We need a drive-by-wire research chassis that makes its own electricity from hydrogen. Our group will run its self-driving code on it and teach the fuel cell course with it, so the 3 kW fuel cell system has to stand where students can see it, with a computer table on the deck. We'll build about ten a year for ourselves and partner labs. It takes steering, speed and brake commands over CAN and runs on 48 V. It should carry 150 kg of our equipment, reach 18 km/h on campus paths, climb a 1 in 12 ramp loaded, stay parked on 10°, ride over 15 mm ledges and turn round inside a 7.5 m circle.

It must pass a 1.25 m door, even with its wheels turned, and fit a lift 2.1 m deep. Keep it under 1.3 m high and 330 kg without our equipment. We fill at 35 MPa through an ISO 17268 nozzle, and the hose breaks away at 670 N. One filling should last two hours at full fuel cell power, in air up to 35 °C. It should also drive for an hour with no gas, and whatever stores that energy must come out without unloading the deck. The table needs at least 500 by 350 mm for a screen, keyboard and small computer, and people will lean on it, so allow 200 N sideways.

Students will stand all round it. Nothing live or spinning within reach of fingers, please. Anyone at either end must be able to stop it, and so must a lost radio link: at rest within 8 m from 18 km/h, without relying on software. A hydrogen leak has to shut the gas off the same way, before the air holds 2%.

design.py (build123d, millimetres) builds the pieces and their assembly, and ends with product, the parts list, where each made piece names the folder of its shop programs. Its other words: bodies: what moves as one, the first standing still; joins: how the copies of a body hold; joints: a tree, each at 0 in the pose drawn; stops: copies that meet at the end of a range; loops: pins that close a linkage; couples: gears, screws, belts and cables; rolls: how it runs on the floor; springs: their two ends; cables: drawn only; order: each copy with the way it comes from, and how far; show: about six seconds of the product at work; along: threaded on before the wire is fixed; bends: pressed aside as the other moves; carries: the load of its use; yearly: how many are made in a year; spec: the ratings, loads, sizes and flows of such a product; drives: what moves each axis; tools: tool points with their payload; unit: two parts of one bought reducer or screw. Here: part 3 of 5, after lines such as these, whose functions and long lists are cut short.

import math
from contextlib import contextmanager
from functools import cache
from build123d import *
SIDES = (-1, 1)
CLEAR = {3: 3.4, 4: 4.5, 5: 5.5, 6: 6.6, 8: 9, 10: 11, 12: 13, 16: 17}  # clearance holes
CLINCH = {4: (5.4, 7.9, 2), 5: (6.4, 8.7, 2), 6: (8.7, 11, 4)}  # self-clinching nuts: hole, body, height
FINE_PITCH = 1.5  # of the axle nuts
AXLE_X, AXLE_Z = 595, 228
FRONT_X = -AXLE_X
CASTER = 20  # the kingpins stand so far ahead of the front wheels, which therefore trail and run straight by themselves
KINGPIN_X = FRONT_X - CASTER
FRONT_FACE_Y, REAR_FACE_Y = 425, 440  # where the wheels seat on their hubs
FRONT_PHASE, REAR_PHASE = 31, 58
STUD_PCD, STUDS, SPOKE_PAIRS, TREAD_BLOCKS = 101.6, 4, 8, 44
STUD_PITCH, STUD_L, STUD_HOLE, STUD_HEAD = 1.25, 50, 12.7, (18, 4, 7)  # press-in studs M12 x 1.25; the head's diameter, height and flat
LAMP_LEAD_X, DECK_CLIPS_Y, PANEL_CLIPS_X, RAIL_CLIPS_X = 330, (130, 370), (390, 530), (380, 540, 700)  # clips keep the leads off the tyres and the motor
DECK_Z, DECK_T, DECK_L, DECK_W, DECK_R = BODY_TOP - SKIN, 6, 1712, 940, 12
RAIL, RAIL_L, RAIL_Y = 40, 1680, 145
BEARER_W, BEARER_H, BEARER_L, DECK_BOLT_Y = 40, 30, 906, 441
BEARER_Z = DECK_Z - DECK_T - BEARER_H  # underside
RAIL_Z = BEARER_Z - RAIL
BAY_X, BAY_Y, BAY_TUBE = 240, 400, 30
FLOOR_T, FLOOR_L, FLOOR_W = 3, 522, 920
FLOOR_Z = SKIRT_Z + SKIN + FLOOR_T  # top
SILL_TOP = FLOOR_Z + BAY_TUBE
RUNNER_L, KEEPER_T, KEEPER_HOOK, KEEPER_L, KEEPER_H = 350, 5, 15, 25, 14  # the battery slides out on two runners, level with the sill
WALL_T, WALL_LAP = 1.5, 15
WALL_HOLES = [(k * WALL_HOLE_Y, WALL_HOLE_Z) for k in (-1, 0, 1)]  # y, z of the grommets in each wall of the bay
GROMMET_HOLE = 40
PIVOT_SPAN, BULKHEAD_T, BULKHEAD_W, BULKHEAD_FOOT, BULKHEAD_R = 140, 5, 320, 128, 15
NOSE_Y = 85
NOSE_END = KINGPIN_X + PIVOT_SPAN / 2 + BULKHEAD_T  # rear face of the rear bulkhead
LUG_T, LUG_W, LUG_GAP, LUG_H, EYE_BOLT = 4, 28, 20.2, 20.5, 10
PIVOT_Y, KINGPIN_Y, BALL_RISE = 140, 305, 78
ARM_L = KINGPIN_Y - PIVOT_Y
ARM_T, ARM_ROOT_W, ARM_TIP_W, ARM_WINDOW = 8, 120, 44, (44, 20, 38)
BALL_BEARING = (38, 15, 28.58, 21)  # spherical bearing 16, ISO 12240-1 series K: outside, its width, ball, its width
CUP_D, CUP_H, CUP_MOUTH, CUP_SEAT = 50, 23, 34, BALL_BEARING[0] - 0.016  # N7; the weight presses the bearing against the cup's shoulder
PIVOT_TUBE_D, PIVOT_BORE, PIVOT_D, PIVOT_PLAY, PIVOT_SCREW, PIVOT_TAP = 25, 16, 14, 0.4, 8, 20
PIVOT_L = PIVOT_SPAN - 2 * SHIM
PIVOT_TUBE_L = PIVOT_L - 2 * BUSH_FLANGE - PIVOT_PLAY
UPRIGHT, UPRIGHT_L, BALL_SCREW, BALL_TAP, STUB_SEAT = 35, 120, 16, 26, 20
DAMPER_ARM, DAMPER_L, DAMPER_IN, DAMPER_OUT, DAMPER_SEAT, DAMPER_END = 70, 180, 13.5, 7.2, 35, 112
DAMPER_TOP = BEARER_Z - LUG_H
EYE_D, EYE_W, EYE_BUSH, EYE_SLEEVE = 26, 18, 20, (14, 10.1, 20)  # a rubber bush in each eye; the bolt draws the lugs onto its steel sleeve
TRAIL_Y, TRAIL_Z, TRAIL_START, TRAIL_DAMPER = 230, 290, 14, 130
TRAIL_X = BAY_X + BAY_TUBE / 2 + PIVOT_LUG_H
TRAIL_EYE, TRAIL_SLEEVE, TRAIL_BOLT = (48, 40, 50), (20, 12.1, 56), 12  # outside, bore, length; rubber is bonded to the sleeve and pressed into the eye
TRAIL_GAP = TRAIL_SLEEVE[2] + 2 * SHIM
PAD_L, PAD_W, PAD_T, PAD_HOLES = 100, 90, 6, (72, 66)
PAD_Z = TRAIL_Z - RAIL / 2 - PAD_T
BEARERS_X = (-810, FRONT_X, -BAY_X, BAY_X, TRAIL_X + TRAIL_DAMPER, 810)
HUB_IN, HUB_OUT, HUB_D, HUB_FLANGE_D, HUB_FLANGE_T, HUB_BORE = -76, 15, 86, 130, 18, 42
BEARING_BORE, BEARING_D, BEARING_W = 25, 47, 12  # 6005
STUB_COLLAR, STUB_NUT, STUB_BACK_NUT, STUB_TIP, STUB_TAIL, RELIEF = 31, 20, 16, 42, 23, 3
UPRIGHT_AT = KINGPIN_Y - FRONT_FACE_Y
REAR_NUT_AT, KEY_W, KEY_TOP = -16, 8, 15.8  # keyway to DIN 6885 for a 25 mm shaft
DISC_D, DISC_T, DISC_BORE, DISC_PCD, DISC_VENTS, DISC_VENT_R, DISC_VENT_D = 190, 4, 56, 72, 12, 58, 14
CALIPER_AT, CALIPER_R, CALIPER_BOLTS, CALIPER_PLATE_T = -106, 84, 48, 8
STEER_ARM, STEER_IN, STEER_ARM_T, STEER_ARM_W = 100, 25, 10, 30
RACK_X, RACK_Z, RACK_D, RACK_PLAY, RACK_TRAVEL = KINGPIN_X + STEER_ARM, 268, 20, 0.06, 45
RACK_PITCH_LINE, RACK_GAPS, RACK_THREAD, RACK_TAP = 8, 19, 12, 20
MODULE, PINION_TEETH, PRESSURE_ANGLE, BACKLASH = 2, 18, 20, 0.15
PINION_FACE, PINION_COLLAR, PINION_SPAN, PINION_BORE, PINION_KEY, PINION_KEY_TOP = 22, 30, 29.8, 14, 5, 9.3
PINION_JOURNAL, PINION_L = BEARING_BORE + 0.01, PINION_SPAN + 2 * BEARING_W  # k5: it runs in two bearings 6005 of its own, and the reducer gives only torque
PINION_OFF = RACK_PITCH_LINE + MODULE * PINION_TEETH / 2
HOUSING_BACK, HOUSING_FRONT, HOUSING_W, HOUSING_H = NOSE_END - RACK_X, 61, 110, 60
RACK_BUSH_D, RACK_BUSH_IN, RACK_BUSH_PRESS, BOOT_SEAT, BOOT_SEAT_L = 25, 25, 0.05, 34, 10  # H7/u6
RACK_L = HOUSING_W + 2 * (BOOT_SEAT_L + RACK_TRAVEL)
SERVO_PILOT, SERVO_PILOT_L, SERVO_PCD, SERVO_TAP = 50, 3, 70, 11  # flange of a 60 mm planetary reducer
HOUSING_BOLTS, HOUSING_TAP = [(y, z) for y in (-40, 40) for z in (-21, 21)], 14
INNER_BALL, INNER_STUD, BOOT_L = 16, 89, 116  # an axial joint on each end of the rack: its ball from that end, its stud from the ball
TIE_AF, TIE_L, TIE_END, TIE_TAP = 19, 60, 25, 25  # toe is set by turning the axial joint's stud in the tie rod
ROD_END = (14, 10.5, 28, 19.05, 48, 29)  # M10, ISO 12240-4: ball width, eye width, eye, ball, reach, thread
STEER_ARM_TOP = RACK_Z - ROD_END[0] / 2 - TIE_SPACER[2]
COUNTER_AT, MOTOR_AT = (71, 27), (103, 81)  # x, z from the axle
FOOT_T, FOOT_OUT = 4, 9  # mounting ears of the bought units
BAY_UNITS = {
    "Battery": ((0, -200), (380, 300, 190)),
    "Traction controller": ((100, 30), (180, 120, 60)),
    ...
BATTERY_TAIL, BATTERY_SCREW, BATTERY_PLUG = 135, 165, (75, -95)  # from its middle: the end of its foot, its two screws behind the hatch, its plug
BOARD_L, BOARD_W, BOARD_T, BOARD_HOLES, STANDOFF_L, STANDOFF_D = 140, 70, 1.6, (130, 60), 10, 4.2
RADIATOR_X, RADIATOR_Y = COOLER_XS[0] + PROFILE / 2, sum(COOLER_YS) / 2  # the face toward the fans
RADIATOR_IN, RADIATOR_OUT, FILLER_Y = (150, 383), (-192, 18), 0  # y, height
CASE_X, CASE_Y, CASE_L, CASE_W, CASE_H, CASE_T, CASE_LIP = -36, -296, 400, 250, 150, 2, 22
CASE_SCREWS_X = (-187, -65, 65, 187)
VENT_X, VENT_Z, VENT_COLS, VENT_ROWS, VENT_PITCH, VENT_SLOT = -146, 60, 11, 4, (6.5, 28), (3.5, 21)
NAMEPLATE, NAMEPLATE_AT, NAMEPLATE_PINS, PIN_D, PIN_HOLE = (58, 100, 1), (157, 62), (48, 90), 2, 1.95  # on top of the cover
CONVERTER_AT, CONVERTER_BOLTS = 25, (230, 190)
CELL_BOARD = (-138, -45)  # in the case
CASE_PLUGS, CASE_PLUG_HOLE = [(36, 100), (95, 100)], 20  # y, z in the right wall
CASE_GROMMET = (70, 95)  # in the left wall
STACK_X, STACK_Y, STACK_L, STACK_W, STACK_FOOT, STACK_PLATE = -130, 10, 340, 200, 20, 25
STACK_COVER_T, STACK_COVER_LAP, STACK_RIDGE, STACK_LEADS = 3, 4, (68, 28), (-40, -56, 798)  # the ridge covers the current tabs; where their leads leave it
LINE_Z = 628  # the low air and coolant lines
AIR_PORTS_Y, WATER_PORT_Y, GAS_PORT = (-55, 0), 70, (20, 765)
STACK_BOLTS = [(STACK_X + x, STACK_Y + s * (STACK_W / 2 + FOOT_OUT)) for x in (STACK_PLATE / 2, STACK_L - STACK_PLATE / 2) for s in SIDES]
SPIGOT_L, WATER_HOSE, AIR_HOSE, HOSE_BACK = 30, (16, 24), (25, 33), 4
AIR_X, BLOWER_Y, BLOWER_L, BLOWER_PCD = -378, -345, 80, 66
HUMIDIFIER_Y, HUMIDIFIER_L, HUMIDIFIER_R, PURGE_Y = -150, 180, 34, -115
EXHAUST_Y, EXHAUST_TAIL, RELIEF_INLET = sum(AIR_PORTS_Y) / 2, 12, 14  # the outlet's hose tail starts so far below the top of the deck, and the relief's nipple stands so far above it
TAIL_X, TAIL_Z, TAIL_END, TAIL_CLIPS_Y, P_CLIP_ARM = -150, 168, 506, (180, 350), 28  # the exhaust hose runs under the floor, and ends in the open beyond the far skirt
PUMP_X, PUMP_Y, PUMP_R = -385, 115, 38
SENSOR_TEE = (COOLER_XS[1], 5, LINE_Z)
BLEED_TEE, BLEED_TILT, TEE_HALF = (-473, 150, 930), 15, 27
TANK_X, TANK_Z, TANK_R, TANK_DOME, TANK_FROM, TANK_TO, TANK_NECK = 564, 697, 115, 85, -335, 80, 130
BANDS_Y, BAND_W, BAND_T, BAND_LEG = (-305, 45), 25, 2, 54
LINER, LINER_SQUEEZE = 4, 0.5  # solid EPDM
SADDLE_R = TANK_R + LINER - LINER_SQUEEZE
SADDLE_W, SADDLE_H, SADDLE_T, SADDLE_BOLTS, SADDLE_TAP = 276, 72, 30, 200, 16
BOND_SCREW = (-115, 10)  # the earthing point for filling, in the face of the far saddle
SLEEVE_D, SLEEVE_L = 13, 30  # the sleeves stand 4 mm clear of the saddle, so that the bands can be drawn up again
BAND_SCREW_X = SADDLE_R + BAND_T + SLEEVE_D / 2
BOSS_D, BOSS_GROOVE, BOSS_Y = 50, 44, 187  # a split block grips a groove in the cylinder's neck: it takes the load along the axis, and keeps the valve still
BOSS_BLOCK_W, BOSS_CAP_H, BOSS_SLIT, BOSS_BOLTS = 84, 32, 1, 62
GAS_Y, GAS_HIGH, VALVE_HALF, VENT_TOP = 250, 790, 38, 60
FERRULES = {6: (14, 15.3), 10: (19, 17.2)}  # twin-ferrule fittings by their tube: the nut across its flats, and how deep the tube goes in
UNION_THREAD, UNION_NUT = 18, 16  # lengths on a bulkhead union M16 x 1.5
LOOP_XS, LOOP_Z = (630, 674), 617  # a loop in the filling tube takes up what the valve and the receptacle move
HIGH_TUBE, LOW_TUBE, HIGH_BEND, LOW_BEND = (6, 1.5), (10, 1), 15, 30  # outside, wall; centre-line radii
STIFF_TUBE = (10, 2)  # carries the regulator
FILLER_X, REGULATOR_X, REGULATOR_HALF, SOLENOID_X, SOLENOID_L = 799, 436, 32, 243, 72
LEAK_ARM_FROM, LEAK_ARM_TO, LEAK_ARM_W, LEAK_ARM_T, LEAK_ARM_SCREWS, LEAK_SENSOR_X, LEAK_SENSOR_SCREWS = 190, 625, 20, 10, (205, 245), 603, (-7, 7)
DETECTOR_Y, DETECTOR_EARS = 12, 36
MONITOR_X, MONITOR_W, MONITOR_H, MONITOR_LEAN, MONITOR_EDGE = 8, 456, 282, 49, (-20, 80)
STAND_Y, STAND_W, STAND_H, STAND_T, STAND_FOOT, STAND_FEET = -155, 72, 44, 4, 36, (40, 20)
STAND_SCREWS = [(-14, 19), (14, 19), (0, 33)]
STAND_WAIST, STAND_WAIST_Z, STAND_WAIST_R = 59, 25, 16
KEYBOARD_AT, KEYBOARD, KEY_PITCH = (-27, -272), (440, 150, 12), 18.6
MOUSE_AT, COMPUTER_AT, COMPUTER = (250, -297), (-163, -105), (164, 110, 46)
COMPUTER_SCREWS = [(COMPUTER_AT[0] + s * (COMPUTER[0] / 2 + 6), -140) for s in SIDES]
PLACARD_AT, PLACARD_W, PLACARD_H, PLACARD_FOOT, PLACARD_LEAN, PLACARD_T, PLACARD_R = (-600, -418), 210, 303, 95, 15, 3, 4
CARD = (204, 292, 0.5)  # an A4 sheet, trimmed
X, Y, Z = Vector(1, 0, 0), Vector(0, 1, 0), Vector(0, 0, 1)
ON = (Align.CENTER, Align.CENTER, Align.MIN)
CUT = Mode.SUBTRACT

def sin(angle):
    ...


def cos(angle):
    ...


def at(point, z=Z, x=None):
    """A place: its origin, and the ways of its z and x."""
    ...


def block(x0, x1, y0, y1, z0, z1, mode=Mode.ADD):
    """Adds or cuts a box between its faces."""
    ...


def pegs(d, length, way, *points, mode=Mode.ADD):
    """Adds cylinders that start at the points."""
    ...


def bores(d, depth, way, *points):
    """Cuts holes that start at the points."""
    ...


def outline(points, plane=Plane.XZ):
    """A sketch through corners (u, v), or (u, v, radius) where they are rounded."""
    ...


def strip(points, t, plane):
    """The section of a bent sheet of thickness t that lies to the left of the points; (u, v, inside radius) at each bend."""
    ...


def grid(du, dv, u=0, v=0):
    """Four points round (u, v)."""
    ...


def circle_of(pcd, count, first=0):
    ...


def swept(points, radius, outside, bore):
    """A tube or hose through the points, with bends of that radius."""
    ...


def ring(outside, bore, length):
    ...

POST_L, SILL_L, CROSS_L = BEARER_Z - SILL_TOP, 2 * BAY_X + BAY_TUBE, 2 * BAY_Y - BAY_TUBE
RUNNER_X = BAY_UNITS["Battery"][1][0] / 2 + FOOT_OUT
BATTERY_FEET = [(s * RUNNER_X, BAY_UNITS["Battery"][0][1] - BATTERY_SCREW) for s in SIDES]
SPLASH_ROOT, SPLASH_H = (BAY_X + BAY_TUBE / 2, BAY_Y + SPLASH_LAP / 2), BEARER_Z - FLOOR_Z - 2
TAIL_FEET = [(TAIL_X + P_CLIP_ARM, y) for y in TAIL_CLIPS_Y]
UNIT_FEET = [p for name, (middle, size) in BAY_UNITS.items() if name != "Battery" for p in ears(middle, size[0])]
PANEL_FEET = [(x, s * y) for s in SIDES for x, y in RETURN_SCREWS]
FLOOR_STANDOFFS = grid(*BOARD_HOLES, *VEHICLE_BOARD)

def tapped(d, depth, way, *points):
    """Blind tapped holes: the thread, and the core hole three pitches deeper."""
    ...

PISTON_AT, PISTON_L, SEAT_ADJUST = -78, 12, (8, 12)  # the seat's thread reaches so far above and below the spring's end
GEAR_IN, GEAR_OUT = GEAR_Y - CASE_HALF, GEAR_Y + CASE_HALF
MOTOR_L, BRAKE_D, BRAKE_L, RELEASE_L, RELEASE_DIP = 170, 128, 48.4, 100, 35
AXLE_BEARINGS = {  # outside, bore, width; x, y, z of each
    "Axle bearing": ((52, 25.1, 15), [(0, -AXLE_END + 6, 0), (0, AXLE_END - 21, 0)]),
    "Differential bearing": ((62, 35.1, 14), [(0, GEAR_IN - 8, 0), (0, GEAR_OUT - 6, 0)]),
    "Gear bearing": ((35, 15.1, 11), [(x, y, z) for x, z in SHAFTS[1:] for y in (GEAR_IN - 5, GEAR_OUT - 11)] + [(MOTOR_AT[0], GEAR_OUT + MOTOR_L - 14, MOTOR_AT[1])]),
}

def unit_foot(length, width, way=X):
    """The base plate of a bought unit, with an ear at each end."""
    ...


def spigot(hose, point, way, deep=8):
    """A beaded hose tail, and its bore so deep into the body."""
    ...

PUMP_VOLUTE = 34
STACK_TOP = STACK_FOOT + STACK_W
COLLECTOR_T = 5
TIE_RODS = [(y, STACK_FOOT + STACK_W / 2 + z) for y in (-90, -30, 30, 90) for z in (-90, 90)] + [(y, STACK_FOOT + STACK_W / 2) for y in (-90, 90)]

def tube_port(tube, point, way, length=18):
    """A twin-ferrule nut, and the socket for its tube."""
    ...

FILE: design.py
@cache
def make_stack_frame():
    half, z = STACK_W / 2, LINE_Z - DECK_Z
    with BuildPart() as frame:
        for x in (0, STACK_L - STACK_PLATE):
            block(x, x + STACK_PLATE, -half, half, STACK_FOOT, STACK_TOP)
            block(x, x + STACK_PLATE, -half - 2 * FOOT_OUT, half + 2 * FOOT_OUT, 0, FOOT_T)
            block(x, x + STACK_PLATE, 10 - half, half - 10, 0, STACK_FOOT)  # insulating foot
        pegs(8, STACK_L + 32, X, *[(0, *p) for p in TIE_RODS])
        pegs(16, 26, X, *[(STACK_L, *p) for p in TIE_RODS])  # spring packs
        bores(CLEAR[6], FOOT_T, Z, *[(x - STACK_X, y - STACK_Y, 0) for x, y in STACK_BOLTS])
        for y in AIR_PORTS_Y:
            spigot(AIR_HOSE, (0, y - STACK_Y, z), -X)
        spigot(WATER_HOSE, (0, WATER_PORT_Y - STACK_Y, z), -X)
        spigot(WATER_HOSE, (STACK_PLATE / 2, WATER_PORT_Y - STACK_Y, STACK_TOP), Z)
        tube_port(LOW_TUBE, (0, GAS_PORT[0] - STACK_Y, GAS_PORT[1] - DECK_Z), -X)
        block(STACK_L, STACK_L + 36, 35, 65, 52, 100)  # water separator with the purge valve
    return frame.part


@cache
def make_stack_cells():
    first, length = STACK_PLATE + COLLECTOR_T, STACK_L - 2 * (STACK_PLATE + COLLECTOR_T)
    with BuildPart() as cells:
        block(first, first + length, -80, 80, STACK_FOOT + 20, STACK_TOP - 20)
        with Locations((STACK_L / 2, 0, STACK_FOOT + STACK_W / 2)):
            with GridLocations(length / 20, 0, 20, 1):
                Box(length / 20 - 1.5, 166, 166)
    return cells.part


@cache
def make_stack_collector():
    with BuildPart() as plate:
        block(0, COLLECTOR_T, -82, 82, STACK_FOOT + 18, STACK_TOP - 18)
        block(0, COLLECTOR_T, -72, -48, STACK_TOP - 18, STACK_TOP + 22)
        bores(8.5, COLLECTOR_T, X, (0, -60, STACK_TOP + 11))
    return plate.part


@cache
def make_stack_cover():
    """It keeps fingers and tools off the cells and their current tabs, and lets gas out at its top."""
    t, half, first, last = STACK_COVER_T, STACK_W / 2, STACK_PLATE - STACK_COVER_LAP, STACK_L - STACK_PLATE + STACK_COVER_LAP
    ridge_y, ridge_z = STACK_RIDGE[0] - half - t, STACK_TOP + STACK_RIDGE[1]
    x, y, z = Vector(STACK_LEADS) - Vector(STACK_X, STACK_Y, DECK_Z)
    with BuildPart() as cover:
        block(first, last, -half - t, half + t, FOOT_T, STACK_TOP + t)
        block(first, last, -half - t, ridge_y, STACK_TOP, ridge_z)
        block(first, last, -half, half, 0, STACK_TOP, CUT)
        block(first + t, last - t, -half, ridge_y - t, STACK_TOP, ridge_z - t, CUT)
        with Locations((STACK_L / 2, half / 3, STACK_TOP), (STACK_L / 2, ridge_y + 30 - t, ridge_z - 2 * t)):
            with GridLocations(16, 0, 15, 1):  # vents
                Box(4, 60, t, align=ON, mode=CUT)
        bores(9, t, -X, (last, y, z))
        bores(9, t, Y, (x, -half - t, z))
    return cover.part


# ======== Converter case

TRAY_W = CASE_W - 4 * CASE_T
CASE_STANDOFFS = grid(*BOARD_HOLES[::-1], *CELL_BOARD)


def case_vents(s):
    """Air enters at the front left and leaves at the back right."""
    with BuildSketch(Plane.XZ.offset(-s * CASE_W / 2)) as vents:
        with Locations((-s * VENT_X, VENT_Z)):
            with GridLocations(*VENT_PITCH, VENT_COLS, VENT_ROWS):
                Rectangle(*VENT_SLOT)
    extrude(vents.sketch, s * CASE_T, mode=CUT)


@cache
def make_case_tray():
    half, top, t = CASE_L / 2, CASE_H - CASE_T, CASE_T
    with BuildPart() as tray:
        extrude(strip([(CASE_LIP - half, top), (-half, top, t), (-half, 0, t), (half, 0, t), (half, top, t), (half - CASE_LIP, top)], t, Plane.XZ), TRAY_W / 2, both=True)
        extrude(strip([(0, 0), (CASE_W / 2, 0, t), (CASE_W / 2, top - 0.5)], t, Plane.YZ), half - 2 * t - 1, both=True)  # back wall
        case_vents(1)
        bores(CLINCH[4][0], t, -Z, *[(x, 0, top) for x in CASE_SCREWS_X[::3]])
        bores(CLEAR[5], t, Z, *[(*p, 0) for p in grid(*CONVERTER_BOLTS, CONVERTER_AT)])
        bores(STANDOFF_D, t, Z, *[(*p, 0) for p in CASE_STANDOFFS])
        bores(CASE_PLUG_HOLE + 0.5, t, -X, *[(half, *p) for p in CASE_PLUGS])
        bores(GROMMET_HOLE, t, X, (-half, *CASE_GROMMET))
    return tray.part


@cache
def make_case_cover():
    """Top and front: it draws out forward from under the table."""
    half, t = CASE_W / 2, CASE_T
    with BuildPart() as cover:
        extrude(strip([(half, CASE_H), (-half, CASE_H, t), (-half, 0.5)], t, Plane.YZ), CASE_L / 2, both=True)
        case_vents(-1)
        bores(CLEAR[4], t, -Z, *[(x, 0, CASE_H) for x in CASE_SCREWS_X])
        bores(PIN_HOLE, t, -Z, *[(*p, CASE_H) for p in grid(*NAMEPLATE_PINS, *NAMEPLATE_AT)])
    return cover.part


@cache
def make_nameplate():
    with BuildPart() as plate:
        with BuildSketch():
            RectangleRounded(*NAMEPLATE[:2], 3)
            with Locations(*grid(*NAMEPLATE_PINS)):
                Circle(PIN_D / 2 + 0.1, mode=CUT)
        extrude(amount=NAMEPLATE[2])
    return plate.part


@cache
def make_drive_screw():
    with BuildPart() as pin:
        revolve(outline([(0, -3), (PIN_D / 2, -3), (PIN_D / 2, 0), (PIN_D, 0), (PIN_D, 1.4, 1.2), (0, 1.4)]), Axis.Z)
    return pin.part


@cache
def make_stack_converter():
    length, width = CONVERTER_BOLTS
    with BuildPart() as converter:
        Box(length + 16, width + 16, FOOT_T, align=ON)
        Box(length - 20, width - 20, 56, align=ON)
        with Locations((0, 0, 26)):
            with GridLocations(0, 12, 1, 13):  # heat sink
                Box(length, 8, 40, mode=CUT)
        pegs(56, 44, Z, (0, -45, 56), (70, -45, 56))  # chokes
        pegs(30, 52, Z, (-60, 55, 56), (-25, 55, 56), (10, 55, 56))  # capacitors
        block(60, 100, 20, 80, 56, 80)  # terminals
        posts = [(x - CONVERTER_AT, 0) for x in CASE_SCREWS_X[1:3]]
        pegs(10, CASE_H - 2 * CASE_T - 56, Z, *[(*p, 56) for p in posts])
        bores(4, 10, -Z, *[(*p, CASE_H - 2 * CASE_T) for p in posts])
        bores(CLEAR[5], FOOT_T, Z, *[(*p, 0) for p in grid(length, width)])
    return converter.part


@cache
def make_power_plug():
    with BuildPart() as plug:
        revolve(outline([(0, -14), (10, -14), (10, 0), (16, 0), (16, 8), (13, 8), (13, 30), (15, 30), (15, 66, 4), (0, 66)]), Axis.Z)
        pegs(22, 36, -Y, (0, 0, 50))
    return plug.part


@cache
def make_service_disconnect():
    with BuildPart() as disconnect:
        unit_foot(70, 50, Y)
        Box(50, 70, 104, align=ON)
        block(-28, 28, -38, 38, 70, 84)
        extrude(outline([(-22, 104), (22, 104), (32, 142, 7), (14, 142, 5), (8, 130), (-8, 130), (-14, 142, 5), (-32, 142, 7)]), 14, both=True)  # handle
    return disconnect.part


# ======== Hydrogen

@cache
def make_cylinder():
    r, length, wall = TANK_R, TANK_TO - TANK_FROM, 12
    with BuildPart() as tank:
        for inset, mode in ((0, Mode.ADD), (wall, CUT)):
            with BuildSketch(Plane.XZ) as half:
                with Locations((0, 0), (0, length)):
                    Ellipse(r - inset, TANK_DOME - inset)
                Rectangle(2 * (r - inset), length, align=(Align.CENTER, Align.MIN))
                split(bisect_by=Plane.YZ)
            revolve(axis=Axis.Z, mode=mode)
            if not inset:
                pegs(BOSS_D, TANK_NECK, Z, (0, 0, length))
        groove = SADDLE_T + 0.4
        add(Pos(0, 0, BOSS_Y - TANK_FROM - groove / 2) * ring(BOSS_D + 2, BOSS_GROOVE, groove), mode=CUT)
        bores(18, TANK_NECK, Z, (0, 0, length))  # neck M18 x 1.5
    return tank.part


TANK_UP = TANK_Z - DECK_Z
SADDLE_LINER, BAND_LINER = 116, 170  # degrees round the cylinder


def cradle(width, height, axis, radius):
    """Adds a bar with a round bed, whose axis is so far above its foot."""
    with BuildSketch(Plane.XZ) as section:
        Rectangle(width, height, align=(Align.CENTER, Align.MIN))
        with Locations((0, axis)):
            Circle(radius, mode=CUT)
    extrude(section.sketch, SADDLE_T / 2, both=True)


@cache
def make_saddle():
    with BuildPart() as saddle:
        cradle(SADDLE_W, SADDLE_H, TANK_UP, SADDLE_R)
        tapped(8, SADDLE_TAP, Z, *[(s * SADDLE_BOLTS / 2, 0, 0) for s in SIDES])
        tapped(6, SADDLE_TAP, -Z, *[(s * BAND_SCREW_X, 0, SADDLE_H) for s in SIDES])
        tapped(6, SADDLE_TAP, Y, (BOND_SCREW[0], -SADDLE_T / 2, BOND_SCREW[1]))
    return saddle.part


BOSS_BLOCK_H = TANK_UP - BOSS_SLIT / 2


@cache
def make_neck_block():
    with BuildPart() as part:
        cradle(BOSS_BLOCK_W, BOSS_BLOCK_H, TANK_UP, BOSS_GROOVE / 2)
        for z, way in ((0, Z), (BOSS_BLOCK_H, -Z)):
            tapped(8, SADDLE_TAP, way, *[(s * BOSS_BOLTS / 2, 0, z) for s in SIDES])
    return part.part


@cache
def make_neck_cap():
    with BuildPart() as part:
        cradle(BOSS_BLOCK_W, BOSS_CAP_H, BOSS_CAP_H + BOSS_SLIT / 2, BOSS_GROOVE / 2)
        bores(CLEAR[8], BOSS_CAP_H, Z, *[(s * BOSS_BOLTS / 2, 0, 0) for s in SIDES])
    return part.part


def liner(angle):
    """A rubber strip that lies on the cylinder, symmetric about +x."""
    with BuildPart() as rubber:
        revolve(Rot(0, 0, -angle / 2) * outline([(SADDLE_R - LINER, -BAND_W / 2), (SADDLE_R, -BAND_W / 2), (SADDLE_R, BAND_W / 2), (SADDLE_R - LINER, BAND_W / 2)]), Axis.Z, angle)
    return rubber.part


def make_saddle_liner():
    return liner(SADDLE_LINER)


def make_band_liner():
    return liner(BAND_LINER)


@cache
def make_cylinder_band():
    with BuildPart() as band:
        with BuildSketch(Plane.XZ):
            for r, mode in ((SADDLE_R + BAND_T, Mode.ADD), (SADDLE_R, CUT)):
                Circle(r, mode=mode)
                Rectangle(2 * r, 2 * r, align=(Align.CENTER, Align.MAX), mode=mode)
            with Locations((0, -BAND_LEG)):
                Rectangle(SADDLE_W, SADDLE_W, align=(Align.CENTER, Align.MAX), mode=CUT)
        extrude(amount=BAND_W / 2, both=True)
    return band.part


def make_band_sleeve():
    return ring(SLEEVE_D, CLEAR[6], SLEEVE_L)


VALVE_Y = TANK_TO + TANK_NECK - GAS_Y


@cache
def make_cylinder_valve():
    with BuildPart() as valve:
        block(-20, 20, VALVE_Y, 24, -20, 20)
        pegs(18, 24, -Y, (0, VALVE_Y, 0))
        pegs(34, 42, Y, (0, 24, 0))  # shut-off coil
        pegs(18, 30, Z, (0, 0, 0))  # thermal relief
        pegs(20, 44, -Z, (0, 0, 0))  # pressure sensor
        for s, tube in zip(SIDES, (STIFF_TUBE, HIGH_TUBE)):
            tube_port(tube, (s * 20, 0, 0), X * s, VALVE_HALF - 20)
    return valve.part


@cache
def make_relief_vent():
    """The thermal relief blows straight up into the open, and throws its cap off."""
    with BuildPart() as vent:
        revolve(outline([(4, 30), (7, 30), (7, VENT_TOP - 8), (9, VENT_TOP - 8), (9, VENT_TOP, 2), (0, VENT_TOP), (0, VENT_TOP - 1), (4, VENT_TOP - 1)]), Axis.Z)
    return vent.part


@cache
def make_regulator():
    with BuildPart() as regulator:
        block(-16, 16, -13, 13, -13, 13)
        pegs(30, 40, -Y, (0, 0, 0))  # spring bonnet
        pegs(10, 25, Y, (0, 0, 0))  # relief valve
        for s, tube in zip(SIDES, (HIGH_TUBE, STIFF_TUBE)):
            tube_port(tube, (s * 16, 0, 0), X * s, REGULATOR_HALF - 16)
    return regulator.part


@cache
def make_regulator_handle():
    with BuildPart() as handle:
        with BuildSketch(Plane.XZ.offset(40)):
            with Locations((8, 0)):
                SlotOverall(54, 18)
        extrude(amount=16)
    return handle.part


def bulkhead_nose(way):
    """An M16 x 1.5 union that goes through a stay, with the ferrule nut for a 6 mm tube."""
    pegs(16, UNION_THREAD, way, (0, 0, 0))
    tube_port(HIGH_TUBE, way * UNION_THREAD, way, UNION_NUT)


@cache
def make_gas_solenoid():
    with BuildPart() as solenoid:
        block(18 - SOLENOID_L, 0, -15, 15, -14, 11)
        tube_port(LOW_TUBE, (18 - SOLENOID_L, 0, 0), -X)
        bulkhead_nose(X)
    return solenoid.part


@cache
def make_solenoid_coil():
    with BuildPart() as coil:
        block(-SOLENOID_L, -1, -18, 18, 11, 22)
        block(18 - SOLENOID_L, -1, -18, -15, -14, 11)
    return coil.part


@cache
def make_filling_receptacle():
    with BuildPart() as receptacle:
        with BuildSketch(Plane.YZ):
            RegularPolygon(13.5, 6, major_radius=False)
        extrude(amount=14)
        revolve(outline([(14, 0), (14, 12.5), (46, 12.5), (46, 10), (52, 10), (52, 12.5), (72, 12.5), (72, 0)], Plane.XY), Axis.X)  # nozzle profile to ISO 17268
        bulkhead_nose(-X)
    return receptacle.part


@cache
def make_dust_cap():
    with BuildPart() as cap:
        revolve(outline([(66, 12.2), (66, 16), (88, 16, 3), (88, 6), (95, 5), (95, 0), (72, 0), (72, 12.2)], Plane.XY), Axis.X)
    return cap.part


@cache
def make_tether_ring():
    return ring(29, 24.4, 3)


# The gas tubes of 316 from end to end, each to the bottom of its fittings: x, y, z
HIGH_IN, LOW_IN, UNION_L = FERRULES[6][1], FERRULES[10][1], UNION_THREAD + UNION_NUT
GAS_TUBES = {
    "Filling tube": (HIGH_TUBE, HIGH_BEND, [(TANK_X + VALVE_HALF - HIGH_IN, GAS_Y, TANK_Z), (LOOP_XS[0], GAS_Y, TANK_Z), *[(x, GAS_Y, LOOP_Z) for x in LOOP_XS], (LOOP_XS[1], GAS_Y, TANK_Z),
                                            (FILLER_X - UNION_L + HIGH_IN, GAS_Y, TANK_Z)]),
    "Supply tube": (STIFF_TUBE, 0, [(REGULATOR_X + REGULATOR_HALF - LOW_IN, GAS_Y, TANK_Z), (TANK_X - VALVE_HALF + LOW_IN, GAS_Y, TANK_Z)]),
    "Riser tube": (HIGH_TUBE, HIGH_BEND, [(REGULATOR_X - REGULATOR_HALF + HIGH_IN, GAS_Y, TANK_Z), (385, GAS_Y, TANK_Z), (365, GAS_Y, 748), (325, GAS_Y, 748), (300, GAS_Y, GAS_HIGH),
                                          (SOLENOID_X + UNION_L - HIGH_IN, GAS_Y, GAS_HIGH)]),
    "Stack tube": (LOW_TUBE, LOW_BEND, [(SOLENOID_X - SOLENOID_L + LOW_IN, GAS_Y, GAS_HIGH), (-205, GAS_Y, GAS_HIGH), (-205, *GAS_PORT), (STACK_X - 18 + LOW_IN, *GAS_PORT)]),
}


def from_first(points):
    return [Vector(p) - Vector(points[0]) for p in points]


def gas_tube(name):
    (d, wall), radius, points = GAS_TUBES[name]
    return swept(from_first(points), radius, d, d - 2 * wall)


def make_filling_tube():
    return gas_tube("Filling tube")


def make_supply_tube():
    return gas_tube("Supply tube")


def make_riser_tube():
    return gas_tube("Riser tube")


def make_stack_tube():
    return gas_tube("Stack tube")


@cache
def make_leak_sensor():
    with BuildPart() as sensor:
        with BuildSketch():
            SlotOverall(26, 14)
        extrude(amount=-9)
        pegs(13, 26, -Z, (LEAK_SENSOR_SCREWS[0], 0, 0))
        bores(3, 8, -Z, *[(x, 0, 0) for x in LEAK_SENSOR_SCREWS])
    return sensor.part


@cache
def make_hydrogen_detector():
    with BuildPart() as detector:
        Box(46, 44, 58, align=ON)
        fillet(detector.edges().filter_by(Axis.Y), 7)
        Box(20, 2 * DETECTOR_EARS + 16, FOOT_T, align=ON)
        pegs(18, 61, Z, (0, 0, 0))
        bores(CLEAR[6], FOOT_T, Z, *[(0, s * DETECTOR_EARS, 0) for s in SIDES])
    return detector.part


# The hoses from end to end, and their bends' radius
BLEED_WAY = Vector(cos(BLEED_TILT), 0, -sin(BLEED_TILT))
BLEED_IN, BLEED_OUT = (Vector(BLEED_TEE) + BLEED_WAY * s * (TEE_HALF + HOSE_BACK) for s in SIDES)
TOP_PORT = (STACK_X + STACK_PLATE / 2, WATER_PORT_Y)
PUMP_OUT = PUMP_X + PUMP_VOLUTE / 2

HOSES = {
    "Radiator hose": (WATER_HOSE, 60, [(RADIATOR_X + HOSE_BACK, RADIATOR_IN[0], DECK_Z + RADIATOR_IN[1]), BLEED_IN - BLEED_WAY * ((DECK_Z + RADIATOR_IN[1] - BLEED_IN.Z) / sin(BLEED_TILT)), BLEED_IN]),
    "Top hose": (WATER_HOSE, 45, [BLEED_OUT, BLEED_OUT + BLEED_WAY * 72, (-262, BLEED_TEE[1], 936), (*TOP_PORT, 936), (*TOP_PORT, DECK_Z + STACK_TOP + HOSE_BACK)]),
    "Bottom hose": (WATER_HOSE, 36, [(RADIATOR_X + HOSE_BACK, RADIATOR_OUT[0], DECK_Z + RADIATOR_OUT[1]), (SENSOR_TEE[0], RADIATOR_OUT[0], DECK_Z + RADIATOR_OUT[1]),
                                     (SENSOR_TEE[0], -110, LINE_Z), (SENSOR_TEE[0], SENSOR_TEE[1] - TEE_HALF - HOSE_BACK, LINE_Z)]),
    "Pump elbow": (WATER_HOSE, 36, [(SENSOR_TEE[0], SENSOR_TEE[1] + TEE_HALF + HOSE_BACK, LINE_Z), (SENSOR_TEE[0], PUMP_Y, LINE_Z), (PUMP_X - HOSE_BACK, PUMP_Y, LINE_Z)]),
    "Pump hose": (WATER_HOSE, 36, [(PUMP_OUT, PUMP_Y + PUMP_R + HOSE_BACK, LINE_Z), (PUMP_OUT, 225, LINE_Z), (-215, 225, LINE_Z), (-215, WATER_PORT_Y, LINE_Z), (STACK_X - HOSE_BACK, WATER_PORT_Y, LINE_Z)]),
    "Blower hose": (AIR_HOSE, 0, [(AIR_X, BLOWER_Y + BLOWER_L + HOSE_BACK, LINE_Z), (AIR_X, HUMIDIFIER_Y - HOSE_BACK, LINE_Z)]),
    "Cathode hose": (AIR_HOSE, 0, [(AIR_X + HUMIDIFIER_R + HOSE_BACK, AIR_PORTS_Y[0], LINE_Z), (STACK_X - HOSE_BACK, AIR_PORTS_Y[0], LINE_Z)]),
    "Exhaust hose": (AIR_HOSE, 60, [(AIR_X, EXHAUST_Y, DECK_Z - EXHAUST_TAIL - HOSE_BACK), (AIR_X, EXHAUST_Y, TAIL_Z), (TAIL_X, 60, TAIL_Z), (TAIL_X, TAIL_END, TAIL_Z)]),
}


def hose(name):
    (bore, outside), radius, points = HOSES[name]
    return swept(from_first(points), radius, outside, bore)


# ======== Computer and placard

def monitor_face():
    return Plane((0, *MONITOR_EDGE), x_dir=X, z_dir=(0, -cos(MONITOR_LEAN), sin(MONITOR_LEAN)))


def screen_sketch():
    with BuildSketch(monitor_face().offset(-3)) as screen:
        with Locations((0, MONITOR_H / 2 + 3)):
            Rectangle(MONITOR_W - 28, MONITOR_H - 36)
    return screen.sketch


@cache
def make_monitor():
    with BuildPart() as monitor:
        with BuildSketch(monitor_face()):
            RectangleRounded(MONITOR_W, MONITOR_H, 6, align=(Align.CENTER, Align.MIN))
        extrude(amount=-20)
        for depth, less in ((20, 60), (44, 150)):
            with BuildSketch(monitor_face().offset(-depth)):
                with Locations((0, MONITOR_H / 2)):
                    RectangleRounded(MONITOR_W - less, MONITOR_H - less, 20)
        loft(ruled=True)
        block(-62, 62, -2, 40, STAND_H + 1, 84)
        block(-STAND_WAIST / 2, STAND_WAIST / 2, 0, 14, 7, STAND_H + 1)  # neck
        extrude(screen_sketch(), 3, both=True, mode=CUT)
        with Locations(monitor_face() * Pos(100, 7)):  # power button
            Cylinder(5, 3)
        bores(5, 10, Y, *[(x, 0, z) for x, z in STAND_SCREWS])
    return monitor.part


def make_monitor_screen():
    with BuildPart() as screen:
        extrude(screen_sketch(), -3)
    return screen.part


def key_sketch():
    """A 104-key layout, with its two tall keys split in two: each row's keys by their width in pitches, gaps negative."""
    rows = [
        (5.3, [1, -1, 1, 1, 1, 1, -0.5, 1, 1, 1, 1, -0.5, 1, 1, 1, 1, -0.3, 1, 1, 1]),
        (4, [1] * 13 + [2, -0.3, 1, 1, 1, -0.3, 1, 1, 1, 1]),
        (3, [1.5] + [1] * 12 + [1.5, -0.3, 1, 1, 1, -0.3, 1, 1, 1, 1]),
        (2, [1.75] + [1] * 11 + [2.25, -3.6, 1, 1, 1, 1]),
        (1, [2.25] + [1] * 10 + [2.75, -1.3, 1, -1.3, 1, 1, 1, 1]),
        (0, [1.25, 1.25, 1.25, 6.25, 1.25, 1.25, 1.25, 1.25, -0.3, 1, 1, 1, -0.3, 2, 1, 1]),
    ]
    keys = []
    for row, widths in rows:
        x = -11.3
        for width in widths:
            if width > 0:
                keys.append(Pos((x + width / 2) * KEY_PITCH, (row - 2.9) * KEY_PITCH, KEYBOARD[2] - 3) * Face.make_rect(width * KEY_PITCH - 3.4, KEY_PITCH - 3.4))
            x += abs(width)
    return keys


@cache
def make_keys():
    with BuildPart() as keys:
        block(6 - KEYBOARD[0] / 2, KEYBOARD[0] / 2 - 6, 8 - KEYBOARD[1] / 2, KEYBOARD[1] / 2 - 8, KEYBOARD[2] - 5, KEYBOARD[2] - 3)
        extrude(key_sketch(), 8)
    return keys.part


@cache
def make_keyboard():
    with BuildPart() as keyboard:
        with BuildSketch():
            RectangleRounded(*KEYBOARD[:2], 9)
        extrude(amount=KEYBOARD[2])
        fillet(keyboard.edges().group_by(Axis.Z)[-1], 2)
        add(make_keys(), mode=CUT)
    return keyboard.part


def make_mouse():
    with BuildPart() as mouse:
        for z, y, width, length in ((0, 0, 56, 98), (9, 0, 63, 106), (22, -4, 54, 88), (31, -9, 34, 54), (34, -11, 12, 20)):
            with BuildSketch(Plane.XY.offset(z)):
                with Locations((0, y)):
                    Ellipse(width / 2, length / 2)
        loft()
        pegs(18, 6, X, (-3, 22, 22))  # wheel
    return mouse.part


def make_computer():
    length, width, height = COMPUTER
    with BuildPart() as computer:
        Box(length, width, height, align=ON)
        fillet(computer.edges().filter_by(Axis.Y).group_by(Axis.Z)[-1], 4)
        with Locations((0, 0, height)):
            with GridLocations(8, 0, 18, 1):  # cooling ribs
                Box(4.5, width - 16, 12, mode=CUT)
        ear = COMPUTER_SCREWS[0][1] - COMPUTER_AT[1]
        block(-length / 2 - 12, length / 2 + 12, ear - 12, ear + 12, 0, 2)
        block(10 - length / 2, length / 2 - 10, -width, width, 0, 7, CUT)  # it stands on two rails
        bores(CLEAR[4], 2, Z, *[(x - COMPUTER_AT[0], ear, 0) for x, _ in COMPUTER_SCREWS])
    return computer.part


def make_placard_stand():
    with BuildPart() as stand:
        extrude(strip([(PLACARD_H * sin(PLACARD_LEAN), PLACARD_H * cos(PLACARD_LEAN)), (0, 0, PLACARD_R), (PLACARD_FOOT, 0)], PLACARD_T, Plane.YZ), PLACARD_W / 2, both=True)
    return stand.part


def make_placard_card():
    with BuildPart() as card:
        Box(*CARD, align=(Align.CENTER, Align.MAX, Align.MIN))
    return card.part


# ======== Where each copy goes, in the order of assembly

PLACES, BODIES, JOINS, JOINTS, LOOPS, STOPS, SPRINGS, BENDS, STEPS = {}, {"frame": []}, [], [], [], [], [], [], [[]]
SCREWS, NUTS = {}, {}
SIDE_NAMES = dict(zip(SIDES, ("near", "far")))
KINDS = {"ISO4762": "Cap screw", "ISO7380": "Button screw", "ISO10642": "Countersunk screw", "ISO10511": "Lock nut", "ISO4035": "Thin nut"}
CAP, BUTTON, SUNK, LOCK_NUT, JAM_NUT = KINDS


def xyz(point):
    return [round(v, 3) for v in (point.position if isinstance(point, Location) else Vector(point))]


def z_of(place):
    return place.z_axis.direction


def copy(name, place, body="frame"):
    PLACES.setdefault(name, []).append(place)
    BODIES.setdefault(body, []).append(f"{name}-{len(PLACES[name])}")
    return BODIES[body][-1]


def step(copies, way=None, travel=60, **more):
    """They come from that way; a list is a path of straight moves, from their place outward."""
    if isinstance(way, list):
        more["path"] = [xyz(move) for move in way]
    elif way is not None:
        more.update({"from": xyz(way), "travel": travel})
    STEPS[-1].append({"put": copies, **more})


def put(name, place, way=None, travel=60, body="frame", **joined):
    """One copy in a step of its own, and what it is joined to: weld=[copies]."""
    this = copy(name, place, body)
    step([this], way, travel)
    JOINS.extend([this, other, how] for how, others in joined.items() for other in others)
    return this


def put_all(name, places, travel=60, body="frame"):
    """Copies that go in along their own z; those that come the same way share a step."""
    copies, ways = [copy(name, place, body) for place in places], {}
    for this, place in zip(copies, places):
        ways.setdefault(tuple(xyz(z_of(place))), []).append(this)
    for way, together in ways.items():
        step(together, way, travel)
    return copies


def screws(kind, d, length, places, body="frame", room=2):
    name = f"{KINDS[kind]} M{d}x{length}"
    SCREWS[name] = (kind, d, length)
    return put_all(name, places, length + room, body)


def nuts(kind, d, places, body="frame", pitch=None, travel=30, path=None):
    size = f"M{d}x{pitch}" if pitch else f"M{d}"
    name = f"{KINDS[kind]} {size}"
    NUTS[name] = (kind, d, size)
    if not path:
        return put_all(name, places, travel, body)
    copies = [copy(name, place, body) for place in places]
    step(copies, path)
    return copies


def clinch(d, sheet, places):
    """Self-clinching nuts, pressed into a sheet from its far face."""
    JOINS.extend([this, sheet, "press"] for this in put_all(f"Clinch nut M{d}", places, 5))


def cable_clips(on, places):
    JOINS.extend([this, on, "glue"] for this in put_all("Cable clip", places, 10))


def level(points, z, way=Z):
    return [at((*p, z), way) for p in points]


@contextmanager
def group(name, way, travel=60):
    """What is built aside, and then put in as one."""
    STEPS.append([])
    yield
    steps = STEPS.pop()
    STEPS[-1].append({"group": name, "steps": steps})
    step(["@" + name], way, travel)


def joint(name, kind, on, moves, point, axis, limits=None, **more):
    JOINTS.append({"name": name, "type": kind, "on": on, "moves": moves, "at": xyz(point), "axis": xyz(axis), **({"range": limits} if limits else {}), **more})


def damper_lugs(foot, up, pin, on, body="frame"):
    """Two lugs welded on a face, for a damper's eye."""
    for s in SIDES:
        put("Damper lug", at(Vector(foot) + pin * s * LUG_GAP / 2, pin * s, up.cross(pin * s)), up, 40, body, weld=[on])


# ---- The frame is welded up from its floor
FRONT_DAMPERS = [Vector(FRONT_X, s * (PIVOT_Y + DAMPER_ARM), DAMPER_TOP) for s in SIDES]
REAR_DAMPERS = [Vector(TRAIL_X + TRAIL_DAMPER, s * TRAIL_Y, DAMPER_TOP) for s in SIDES]
SILL_Z = FLOOR_Z + BAY_TUBE / 2

floor = put("Bay floor", Pos(0, 0, FLOOR_Z - FLOOR_T))
JOINS += [[this, floor, "press"] for this in put_all("Standoff", level(FLOOR_STANDOFFS, FLOOR_Z - FLOOR_T), 20)]
clinch(5, floor, level(UNIT_FEET, FLOOR_Z - FLOOR_T, -Z))
clinch(6, floor, level(BATTERY_FEET, FLOOR_Z - FLOOR_T, -Z) + level(PANEL_FEET + TAIL_FEET, FLOOR_Z))
sills = [put("Sill", Pos(-SILL_L / 2, s * BAY_Y, SILL_Z), Z, weld=[floor]) for s in SIDES]
crosses = [put("Cross tube", at((s * BAY_X, -CROSS_L / 2, SILL_Z), Z, Y), Z, weld=[floor, *sills]) for s in SIDES]
posts = [[put("Bay post", at((s * BAY_X, side * BAY_Y, SILL_TOP), -Y * side, Z), Z, weld=[sill]) for side, sill in zip(SIDES, sills)] for s in SIDES]
pivot_cross = put("Cross tube", at((BAY_X, -CROSS_L / 2, TRAIL_Z), -Z, Y), X, weld=posts[1])
for s, pair, cross in zip(SIDES, posts, crosses):
    put("Bay wall", at((s * (BAY_X - BAY_TUBE / 2), 0, SILL_TOP), -X * s, -Y * s), -X * s, 20, weld=[*pair, cross] + [pivot_cross] * (s > 0))
    for side, post in zip(SIDES, pair):
        put("Splash guard", at((s * SPLASH_ROOT[0], side * SPLASH_ROOT[1], (FLOOR_Z + BEARER_Z) / 2), Z * s * side, X * s), X * s, 80, weld=[post])
for s in SIDES:
    runner = put("Battery runner", at((s * RUNNER_X, -CROSS_L / 2, SILL_Z), Z, Y), Z, weld=[floor, sills[0]])
    put("Battery keeper", at((s * RUNNER_X - KEEPER_T / 2, BAY_UNITS["Battery"][0][1] + BATTERY_TAIL + 0.5, SILL_TOP), X, Y), Z, weld=[runner])
for y in [s * TRAIL_Y for s in SIDES]:
    for s in SIDES:
        put("Pivot lug", at((BAY_X + BAY_TUBE / 2, y + s * TRAIL_GAP / 2, TRAIL_Z), Y * s, Z * s), X, weld=[pivot_cross])
noses = [put("Nose rail", at((NOSE_END, s * NOSE_Y, SILL_Z), -Z, X), -X, weld=[crosses[0]]) for s in SIDES]  # their vents face down
rear_bulkhead = put("Bulkhead", at((NOSE_END - BULKHEAD_T, 0, BULKHEAD_FOOT), X, Y), -X, weld=noses)
spacers = [put("Nose spacer", at((KINGPIN_X - PIVOT_SPAN / 2, s * NOSE_Y, SILL_Z), -Z, X), -X, weld=[rear_bulkhead]) for s in SIDES]
front_bulkhead = put("Bulkhead", at((KINGPIN_X - PIVOT_SPAN / 2 - BULKHEAD_T, 0, BULKHEAD_FOOT), X, Y), -X, weld=spacers)
rails = [put("Main rail", Pos(-RAIL_L / 2, s * RAIL_Y, RAIL_Z + RAIL / 2), Z, weld=[front_bulkhead, rear_bulkhead]) for s in SIDES]
bearers = {x: put("Deck bearer", at((x, -BEARER_L / 2, BEARER_Z + BEARER_H / 2), Z, Y), Z, weld=rails + {-BAY_X: posts[0], BAY_X: posts[1]}.get(x, [])) for x in BEARERS_X}
for eyes, pin in ((FRONT_DAMPERS, X), (REAR_DAMPERS, Y)):
    for eye in eyes:
        damper_lugs(eye + Z * LUG_H, -Z, pin, bearers[eye.X])
put_all("Wall grommet", [at((s * (BAY_X - BAY_TUBE / 2 - WALL_T), y, z), -X * s) for s in SIDES for y, z in WALL_HOLES], 10)
cable_clips(rails[1], [at((x, RAIL_Y - RAIL / 2, RAIL_Z + RAIL / 2), -Y, X) for x in RAIL_CLIPS_X])
put_all("Bulkhead grommet", [at((KINGPIN_X + s * (PIVOT_SPAN / 2 + BULKHEAD_T), y, z), X * s) for s in SIDES for y, z in WALL_HOLES[::2]], 12)

# ---- Steering gear
GEAR_BOX = Pos(RACK_X, 0, RACK_Z)
SERVO, SENSOR = GEAR_BOX * Pos(PINION_OFF, 0, HOUSING_H / 2), GEAR_BOX * at((PINION_OFF, 0, -HOUSING_H / 2), -Z)
STEER_RATIO = math.radians(MODULE * PINION_TEETH / 2)  # mm of rack a degree of the pinion
STEER_LOCK = round(RACK_TRAVEL / STEER_RATIO)
RACK_BUSHES = {s: GEAR_BOX * at((0, s * HOUSING_W / 2, 0), Y * s, X) for s in SIDES}
with group("steering gear", [X * 10, Z * 400]):
    housing = put("Rack housing", GEAR_BOX)
    rack_bushes = put_all("Rack bush", list(RACK_BUSHES.values()), RACK_BUSH_IN + 5)
    JOINS += [[bush, housing, "press"] for bush in rack_bushes]
    put("Rack", GEAR_BOX, -Y, RACK_L, "rack")
    pinion = put("Pinion", GEAR_BOX * Pos(PINION_OFF, 0), Z, HOUSING_H, "pinion")
    for s in SIDES:
        place = GEAR_BOX * at((PINION_OFF, 0, s * PINION_SPAN / 2), Z * s)
        rings = [copy("Bearing inner ring", place, "pinion"), copy("Bearing outer ring", place)]
        step(rings, Z * s, 20)
        JOINS.append([rings[0], pinion, "press"])
    put("Magnet plug", GEAR_BOX * at((PINION_OFF, 0, -PINION_L / 2), -Z), -Z, 20, "pinion", press=[pinion])
    step([copy("Servo case", SERVO), copy("Servo shaft", SERVO, "pinion")], Z, 40)
    screws(CAP, 5, 16, [SERVO * Pos(*p, 7) for p in circle_of(SERVO_PCD, 4, 45)])
    put("Angle sensor", SENSOR, -Z, 10)
    screws(CAP, 5, 12, [SENSOR * Pos(*p, 4) for p in circle_of(SERVO_PCD, 4, 45)])
screws(CAP, 8, 16, [at((NOSE_END - BULKHEAD_T, y, RACK_Z + z), -X) for y, z in HOUSING_BOLTS])
joint("steering", "hinge", "frame", "pinion", SERVO, Z, [-STEER_LOCK, STEER_LOCK])
joint("rack", "slide", "frame", "rack", GEAR_BOX, Y, [-RACK_TRAVEL, RACK_TRAVEL])


# ---- Suspension
def pivot_tube(middle, on, body):
    """A tube welded to a wishbone, its two bushes, and the shaft that stands still in them."""
    tube = put("Pivot tube", at(middle - X * PIVOT_TUBE_L / 2, X), X, PIVOT_SPAN, body, weld=[on])
    JOINS.extend([bush, tube, "press"] for bush in put_all("Pivot bush", [at(middle + X * s * PIVOT_TUBE_L / 2, X * s) for s in SIDES], 15, body))
    put("Pivot shaft", at(middle - X * PIVOT_L / 2, X), X, PIVOT_SPAN)


def shims(name, middle, axis, length, way):
    """They slide in between the ends of a pivot and its fork."""
    step([copy(name, at(middle + axis * s * length / 2, axis * s)) for s in SIDES], way, 40)


def ball_joint(ball, away, cup, arm, knuckle):
    """A spherical bearing pressed into a wishbone's cup, its circlip, and the spacer toward the upright."""
    rings = [copy("Ball joint", at(ball, away), arm), copy("Ball joint ball", at(ball, Y, X), knuckle)]
    step(rings, -away, CUP_H)
    JOINS.append([rings[0], cup, "press"])
    put("Circlip", at(ball - away * BALL_BEARING[1] / 2, -away), -away, 10, arm, snap=[cup])
    put("Ball spacer", at(ball - away * BALL_BEARING[3] / 2, -away), -away, 10, knuckle)


def tie_rod(s, tie, knuckle):
    """From the rack outward: axial joint, boot, tie rod and rod end."""
    out, end, cuff = Y * s, Vector(RACK_X, s * RACK_L / 2, RACK_Z), RACK_BUSHES[s]
    inner, outer = end + out * INNER_BALL, Vector(RACK_X, s * (KINGPIN_Y - STEER_IN), RACK_Z)
    socket, ball_stud = copy("Axial joint", at(end, out), "rack"), copy("Axial joint stud", at(inner, out), tie)
    step([socket, ball_stud], out, RACK_TAP)
    clip = put("Boot clip", cuff * at((0, 0, BOOT_SEAT_L / 2), Z, X), out, 160)
    boot = put("Rack boot", cuff, out, 170, press=[rack_bushes[s > 0]], clamp=[clip])
    foot = outer - out * (TIE_END + TIE_L)
    jam = nuts(JAM_NUT, RACK_THREAD, [at(foot, -out)], tie, path=[out * 30])
    rod = put("Tie rod", at(foot, out), out, TIE_TAP, tie)
    with group(tie + " end", out, 40):
        step([copy("Tie rod end", at(outer, out, X), tie), copy("Tie rod end ball", at(outer, out, X), knuckle)])
        nuts(JAM_NUT, 10, [at(outer - out * (TIE_END - 5), -out)], tie, travel=40)
    BENDS.extend([boot, other] for other in (socket, ball_stud, *jam, rod))
    STOPS.append({"joint": "rack", "at": -s * RACK_TRAVEL, "between": [socket, rack_bushes[s > 0]]})
    return inner, outer


def damper(name, eye, pin, way, arm):
    """A coil-over between the frame and an arm."""
    top, rod, foot = at(eye, Z, pin), name + " rod", eye - Z * DAMPER_L
    with group(name, way, 100):
        pair = [copy("Damper body", top, name), copy("Damper rod", top, rod)]
        bump = copy("Bump rubber", top * Pos(0, 0, DAMPER_SEAT - DAMPER_L + SEAT_ADJUST[0]), rod)
        bushes = [copy("Eye bush", at(point - pin * EYE_W / 2, pin), body) for point, body in ((eye, name), (foot, rod))]
        sleeves = [copy("Eye sleeve", at(point - pin * EYE_SLEEVE[2] / 2, pin), body) for point, body in ((eye, "frame"), (foot, arm))]
        step(pair + [bump] + bushes + sleeves)
        spring = put("Spring", top * Pos(0, 0, DAMPER_SEAT - DAMPER_L), -Z, DAMPER_L, name)
        put("Spring seat", top * Pos(0, 0, DAMPER_SEAT - DAMPER_L), -Z, 60, rod)
    for point, body in ((eye, "frame"), (foot, arm)):
        screws(CAP, EYE_BOLT, 45, [at(point - pin * (LUG_GAP / 2 + LUG_T), -pin)], body)
        nuts(LOCK_NUT, EYE_BOLT, [at(point + pin * (LUG_GAP / 2 + LUG_T), pin)], body, travel=20)
    joint(name, "hinge", "frame", name, eye, pin, [-DAMPER_SWING, DAMPER_SWING])
    joint(name + " stroke", "slide", name, rod, eye, Z, [-DAMPER_OUT, DAMPER_IN])
    LOOPS.append({"between": [rod, arm], "at": xyz(foot), "axis": xyz(pin)})
    STOPS.extend({"joint": name + " stroke", "at": end, "between": pair} for end in (-DAMPER_OUT, DAMPER_IN))
    SPRINGS.append({"copy": spring, "from": [name, xyz(eye - Z * DAMPER_SEAT)], "to": [rod, xyz(foot + Z * DAMPER_SEAT)]})
    BENDS.append([bump, pair[0]])


def hub_fittings(place, hub_copy, wheel):
    """Studs, pressed in from behind the flange, and then the brake disc."""
    studs = [copy("Wheel stud", place * Rot(0, 0, k * 360 / STUDS) * Pos(STUD_PCD / 2, 0, -HUB_FLANGE_T), wheel) for k in range(STUDS)]
    step(studs, -z_of(place), STUD_L - HUB_IN)
    JOINS.extend([this, hub_copy, "press"] for this in studs)
    put("Brake disc", place * Pos(0, 0, HUB_IN), -z_of(place), 10, wheel)
    screws(BUTTON, 8, 16, [place * at((*p, HUB_IN), -Z) for p in circle_of(DISC_PCD, STUDS, 45)], wheel)


def caliper(place, body):
    put("Caliper", place * Pos(0, 0, CALIPER_AT), -X, 40, body)
    screws(CAP, 8, 20, [place * at((-CALIPER_R, s * CALIPER_BOLTS / 2, CALIPER_AT - CALIPER_PLATE_T), -Z) for s in SIDES], body)


def hub_bearing(place, z, way, hub_copy, knuckle, wheel):
    rings = [copy("Bearing inner ring", place * Pos(0, 0, z), knuckle), copy("Bearing outer ring", place * Pos(0, 0, z), wheel)]
    step(rings, way, 20)
    JOINS.append([rings[1], hub_copy, "press"])


WISHBONE_SWING, TRAIL_SWING = [-5.6, 11.3], [-3.05, 5.9]  # from droop to bump
DAMPER_SWING, BALL_TILT, TIE_TILT = 2.5, 12, 14
KINGPIN_TURN = {-1: [-25.2, 30.5], 1: [-30.5, 25.2]}  # of each side, from lock to lock: the inner wheel turns further
HUBS = {}  # each wheel's body and the place of its hub
for s, side in SIDE_NAMES.items():
    out, knuckle, tie, wheel = Y * s, f"{side} knuckle", f"{side} tie rod", f"{side} front wheel"
    arms = dict(zip(SIDES, (f"{side} lower wishbone", f"{side} upper wishbone")))
    kingpin, seat = Vector(KINGPIN_X, s * KINGPIN_Y, AXLE_Z), at((FRONT_X, s * FRONT_FACE_Y, AXLE_Z), out, X)
    inner, outer = tie_rod(s, tie, knuckle)
    for up, arm in arms.items():
        pivot = Vector(KINGPIN_X, s * PIVOT_Y, AXLE_Z + up * BALL_RISE)
        with group(arm, out, 100):
            plate = put("Wishbone plate", at(pivot, Z, X * s), body=arm)
            cup = put("Ball cup", at(pivot + out * ARM_L, Z * up), out, 40, arm, weld=[plate])
            if up > 0:
                damper_lugs(pivot + X * CASTER + out * DAMPER_ARM + Z * ARM_T / 2, Z, X, plate, arm)
            pivot_tube(pivot, plate, arm)
            ball_joint(pivot + out * ARM_L, Z * up, cup, arm, knuckle)
        shims("Pivot shim", pivot, X, PIVOT_L, out)
        screws(CAP, PIVOT_SCREW, 20, [at(pivot + X * end * (PIVOT_SPAN / 2 + BULKHEAD_T), X * end) for end in SIDES])
        joint(arm, "hinge", "frame", arm, pivot, X * s, WISHBONE_SWING)
    damper(f"{side} front damper", FRONT_DAMPERS[s > 0], X, out, arms[1])
    with group(knuckle, out, 100):
        upright = put("Upright", Pos(kingpin), body=knuckle)
        put("Steering arm", at((KINGPIN_X, kingpin.Y, STEER_ARM_TOP - STEER_ARM_T / 2), Z * s, X), X, 20, knuckle, weld=[upright])
        put("Caliper bracket", seat * Pos(0, 0, CALIPER_AT - CALIPER_PLATE_T), -X, 20, knuckle, weld=[upright])
        put("Stub axle", seat, out, 70, knuckle)
        nuts(LOCK_NUT, STUB_BACK_NUT, [seat * at((0, 0, UPRIGHT_AT - UPRIGHT / 2), -Z)], knuckle, FINE_PITCH)
    screws(CAP, BALL_SCREW, 50, [at(kingpin + Z * up * (BALL_RISE + BALL_BEARING[3] / 2), Z * up) for up in SIDES], knuckle)
    put("Tie spacer", Pos(outer.X, outer.Y, STEER_ARM_TOP), out, 30, knuckle)
    screws(CAP, 10, 45, [Pos(outer + Z * ROD_END[0] / 2)], knuckle)
    nuts(LOCK_NUT, 10, [at((outer.X, outer.Y, STEER_ARM_TOP - STEER_ARM_T), -Z)], knuckle, travel=20)
    HUBS[wheel] = seat * Rot(0, 0, FRONT_PHASE)
    with group(f"{side} front hub", out, 130):
        front_hub = put("Front hub", HUBS[wheel], body=wheel)
        hub_bearing(seat, HUB_IN, -out, front_hub, knuckle, wheel)
        put("Bearing spacer", seat * Pos(0, 0, HUB_IN + BEARING_W), out, 90, knuckle)
        hub_bearing(seat, HUB_OUT - BEARING_W, out, front_hub, knuckle, wheel)
        hub_fittings(HUBS[wheel], front_hub, wheel)
    nuts(LOCK_NUT, STUB_NUT, [seat * Pos(0, 0, HUB_OUT)], knuckle, FINE_PITCH)
    caliper(seat, knuckle)
    joint(f"{side} kingpin", "ball", arms[-1], knuckle, kingpin - Z * BALL_RISE, Z, {"tilt": [-BALL_TILT, BALL_TILT], "lean": [-BALL_TILT, BALL_TILT], "turn": KINGPIN_TURN[s]})
    joint(tie, "ball", "rack", tie, inner, Z, {name: [-TIE_TILT, TIE_TILT] for name in ("tilt", "lean", "turn")})
    joint(wheel, "hinge", knuckle, wheel, seat, -Y)
    LOOPS += [{"between": [arms[1], knuckle], "at": xyz(kingpin + Z * BALL_RISE), "axis": xyz(Z), "type": "ball"}, {"between": [tie, knuckle], "at": xyz(outer), "axis": xyz(Z), "type": "ball"}]

# ---- Rear axle on its trailing arms
AXLE = Pos(AXLE_X, 0, AXLE_Z)
COUNTERSHAFT = AXLE * Pos(COUNTER_AT[0], 0, COUNTER_AT[1])
MOTOR = AXLE * at((MOTOR_AT[0], GEAR_OUT, MOTOR_AT[1]), Y, X)
REAR_SEATS = {s: at((AXLE_X, s * REAR_FACE_Y, AXLE_Z), Y * s, X) for s in SIDES}
HUBS.update({f"{side} rear wheel": REAR_SEATS[s] * Rot(0, 0, REAR_PHASE) for s, side in SIDE_NAMES.items()})
TRAIL_PIVOTS = [Vector(TRAIL_X, s * TRAIL_Y, TRAIL_Z) for s in SIDES]
with group("rear axle", X, 600):
    step([copy("Axle case", AXLE, "axle"), copy("Differential", AXLE, "differential"), copy("Countershaft", COUNTERSHAFT, "countershaft"),
          copy("Short half shaft", HUBS["near rear wheel"], "near rear wheel"), copy("Long half shaft", HUBS["far rear wheel"], "far rear wheel"),
          *[copy(name, AXLE * at(p, Y), "axle") for name, (_, points) in AXLE_BEARINGS.items() for p in points],
          copy("Motor housing", MOTOR, "axle"), copy("Motor stator", MOTOR, "axle"), copy("Motor rotor", MOTOR, "rotor"),
          copy("Parking brake", MOTOR * Pos(0, 0, MOTOR_L), "axle"), copy("Motor encoder", MOTOR * Pos(0, 0, MOTOR_L + BRAKE_L), "axle")])
    for (s, side), pivot in zip(SIDE_NAMES.items(), TRAIL_PIVOTS):
        wheel = f"{side} rear wheel"
        with group(f"{side} trailing arm", Z):
            pad = put("Axle pad", Pos(AXLE_X, pivot.Y, PAD_Z), body="axle")
            arm = put("Trailing arm", Pos(pivot + X * TRAIL_START), Z, 20, "axle", weld=[pad])
            damper_lugs(pivot + X * TRAIL_DAMPER + Z * RAIL / 2, Z, Y, arm, "axle")
            eye = put("Trailing eye", at(pivot - Y * TRAIL_EYE[2] / 2, Y), -X, 30, "axle", weld=[arm])
            bush = [copy("Trailing bush", at(pivot - Y * TRAIL_EYE[2] / 2, Y), "axle"), copy("Trailing sleeve", at(pivot - Y * TRAIL_SLEEVE[2] / 2, Y))]
            step(bush, Y * s, TRAIL_SLEEVE[2])
            JOINS.append([bush[0], eye, "press"])
        screws(CAP, 10, 20, level(grid(*PAD_HOLES, AXLE_X, pivot.Y), PAD_Z + PAD_T), "axle")
        with group(f"{side} rear hub", Y * s, 100):
            hub_fittings(HUBS[wheel], put("Rear hub", HUBS[wheel], body=wheel), wheel)
        nuts(LOCK_NUT, STUB_NUT, [HUBS[wheel] * Pos(0, 0, REAR_NUT_AT)], wheel, FINE_PITCH, 35)
        caliper(REAR_SEATS[s], "axle")
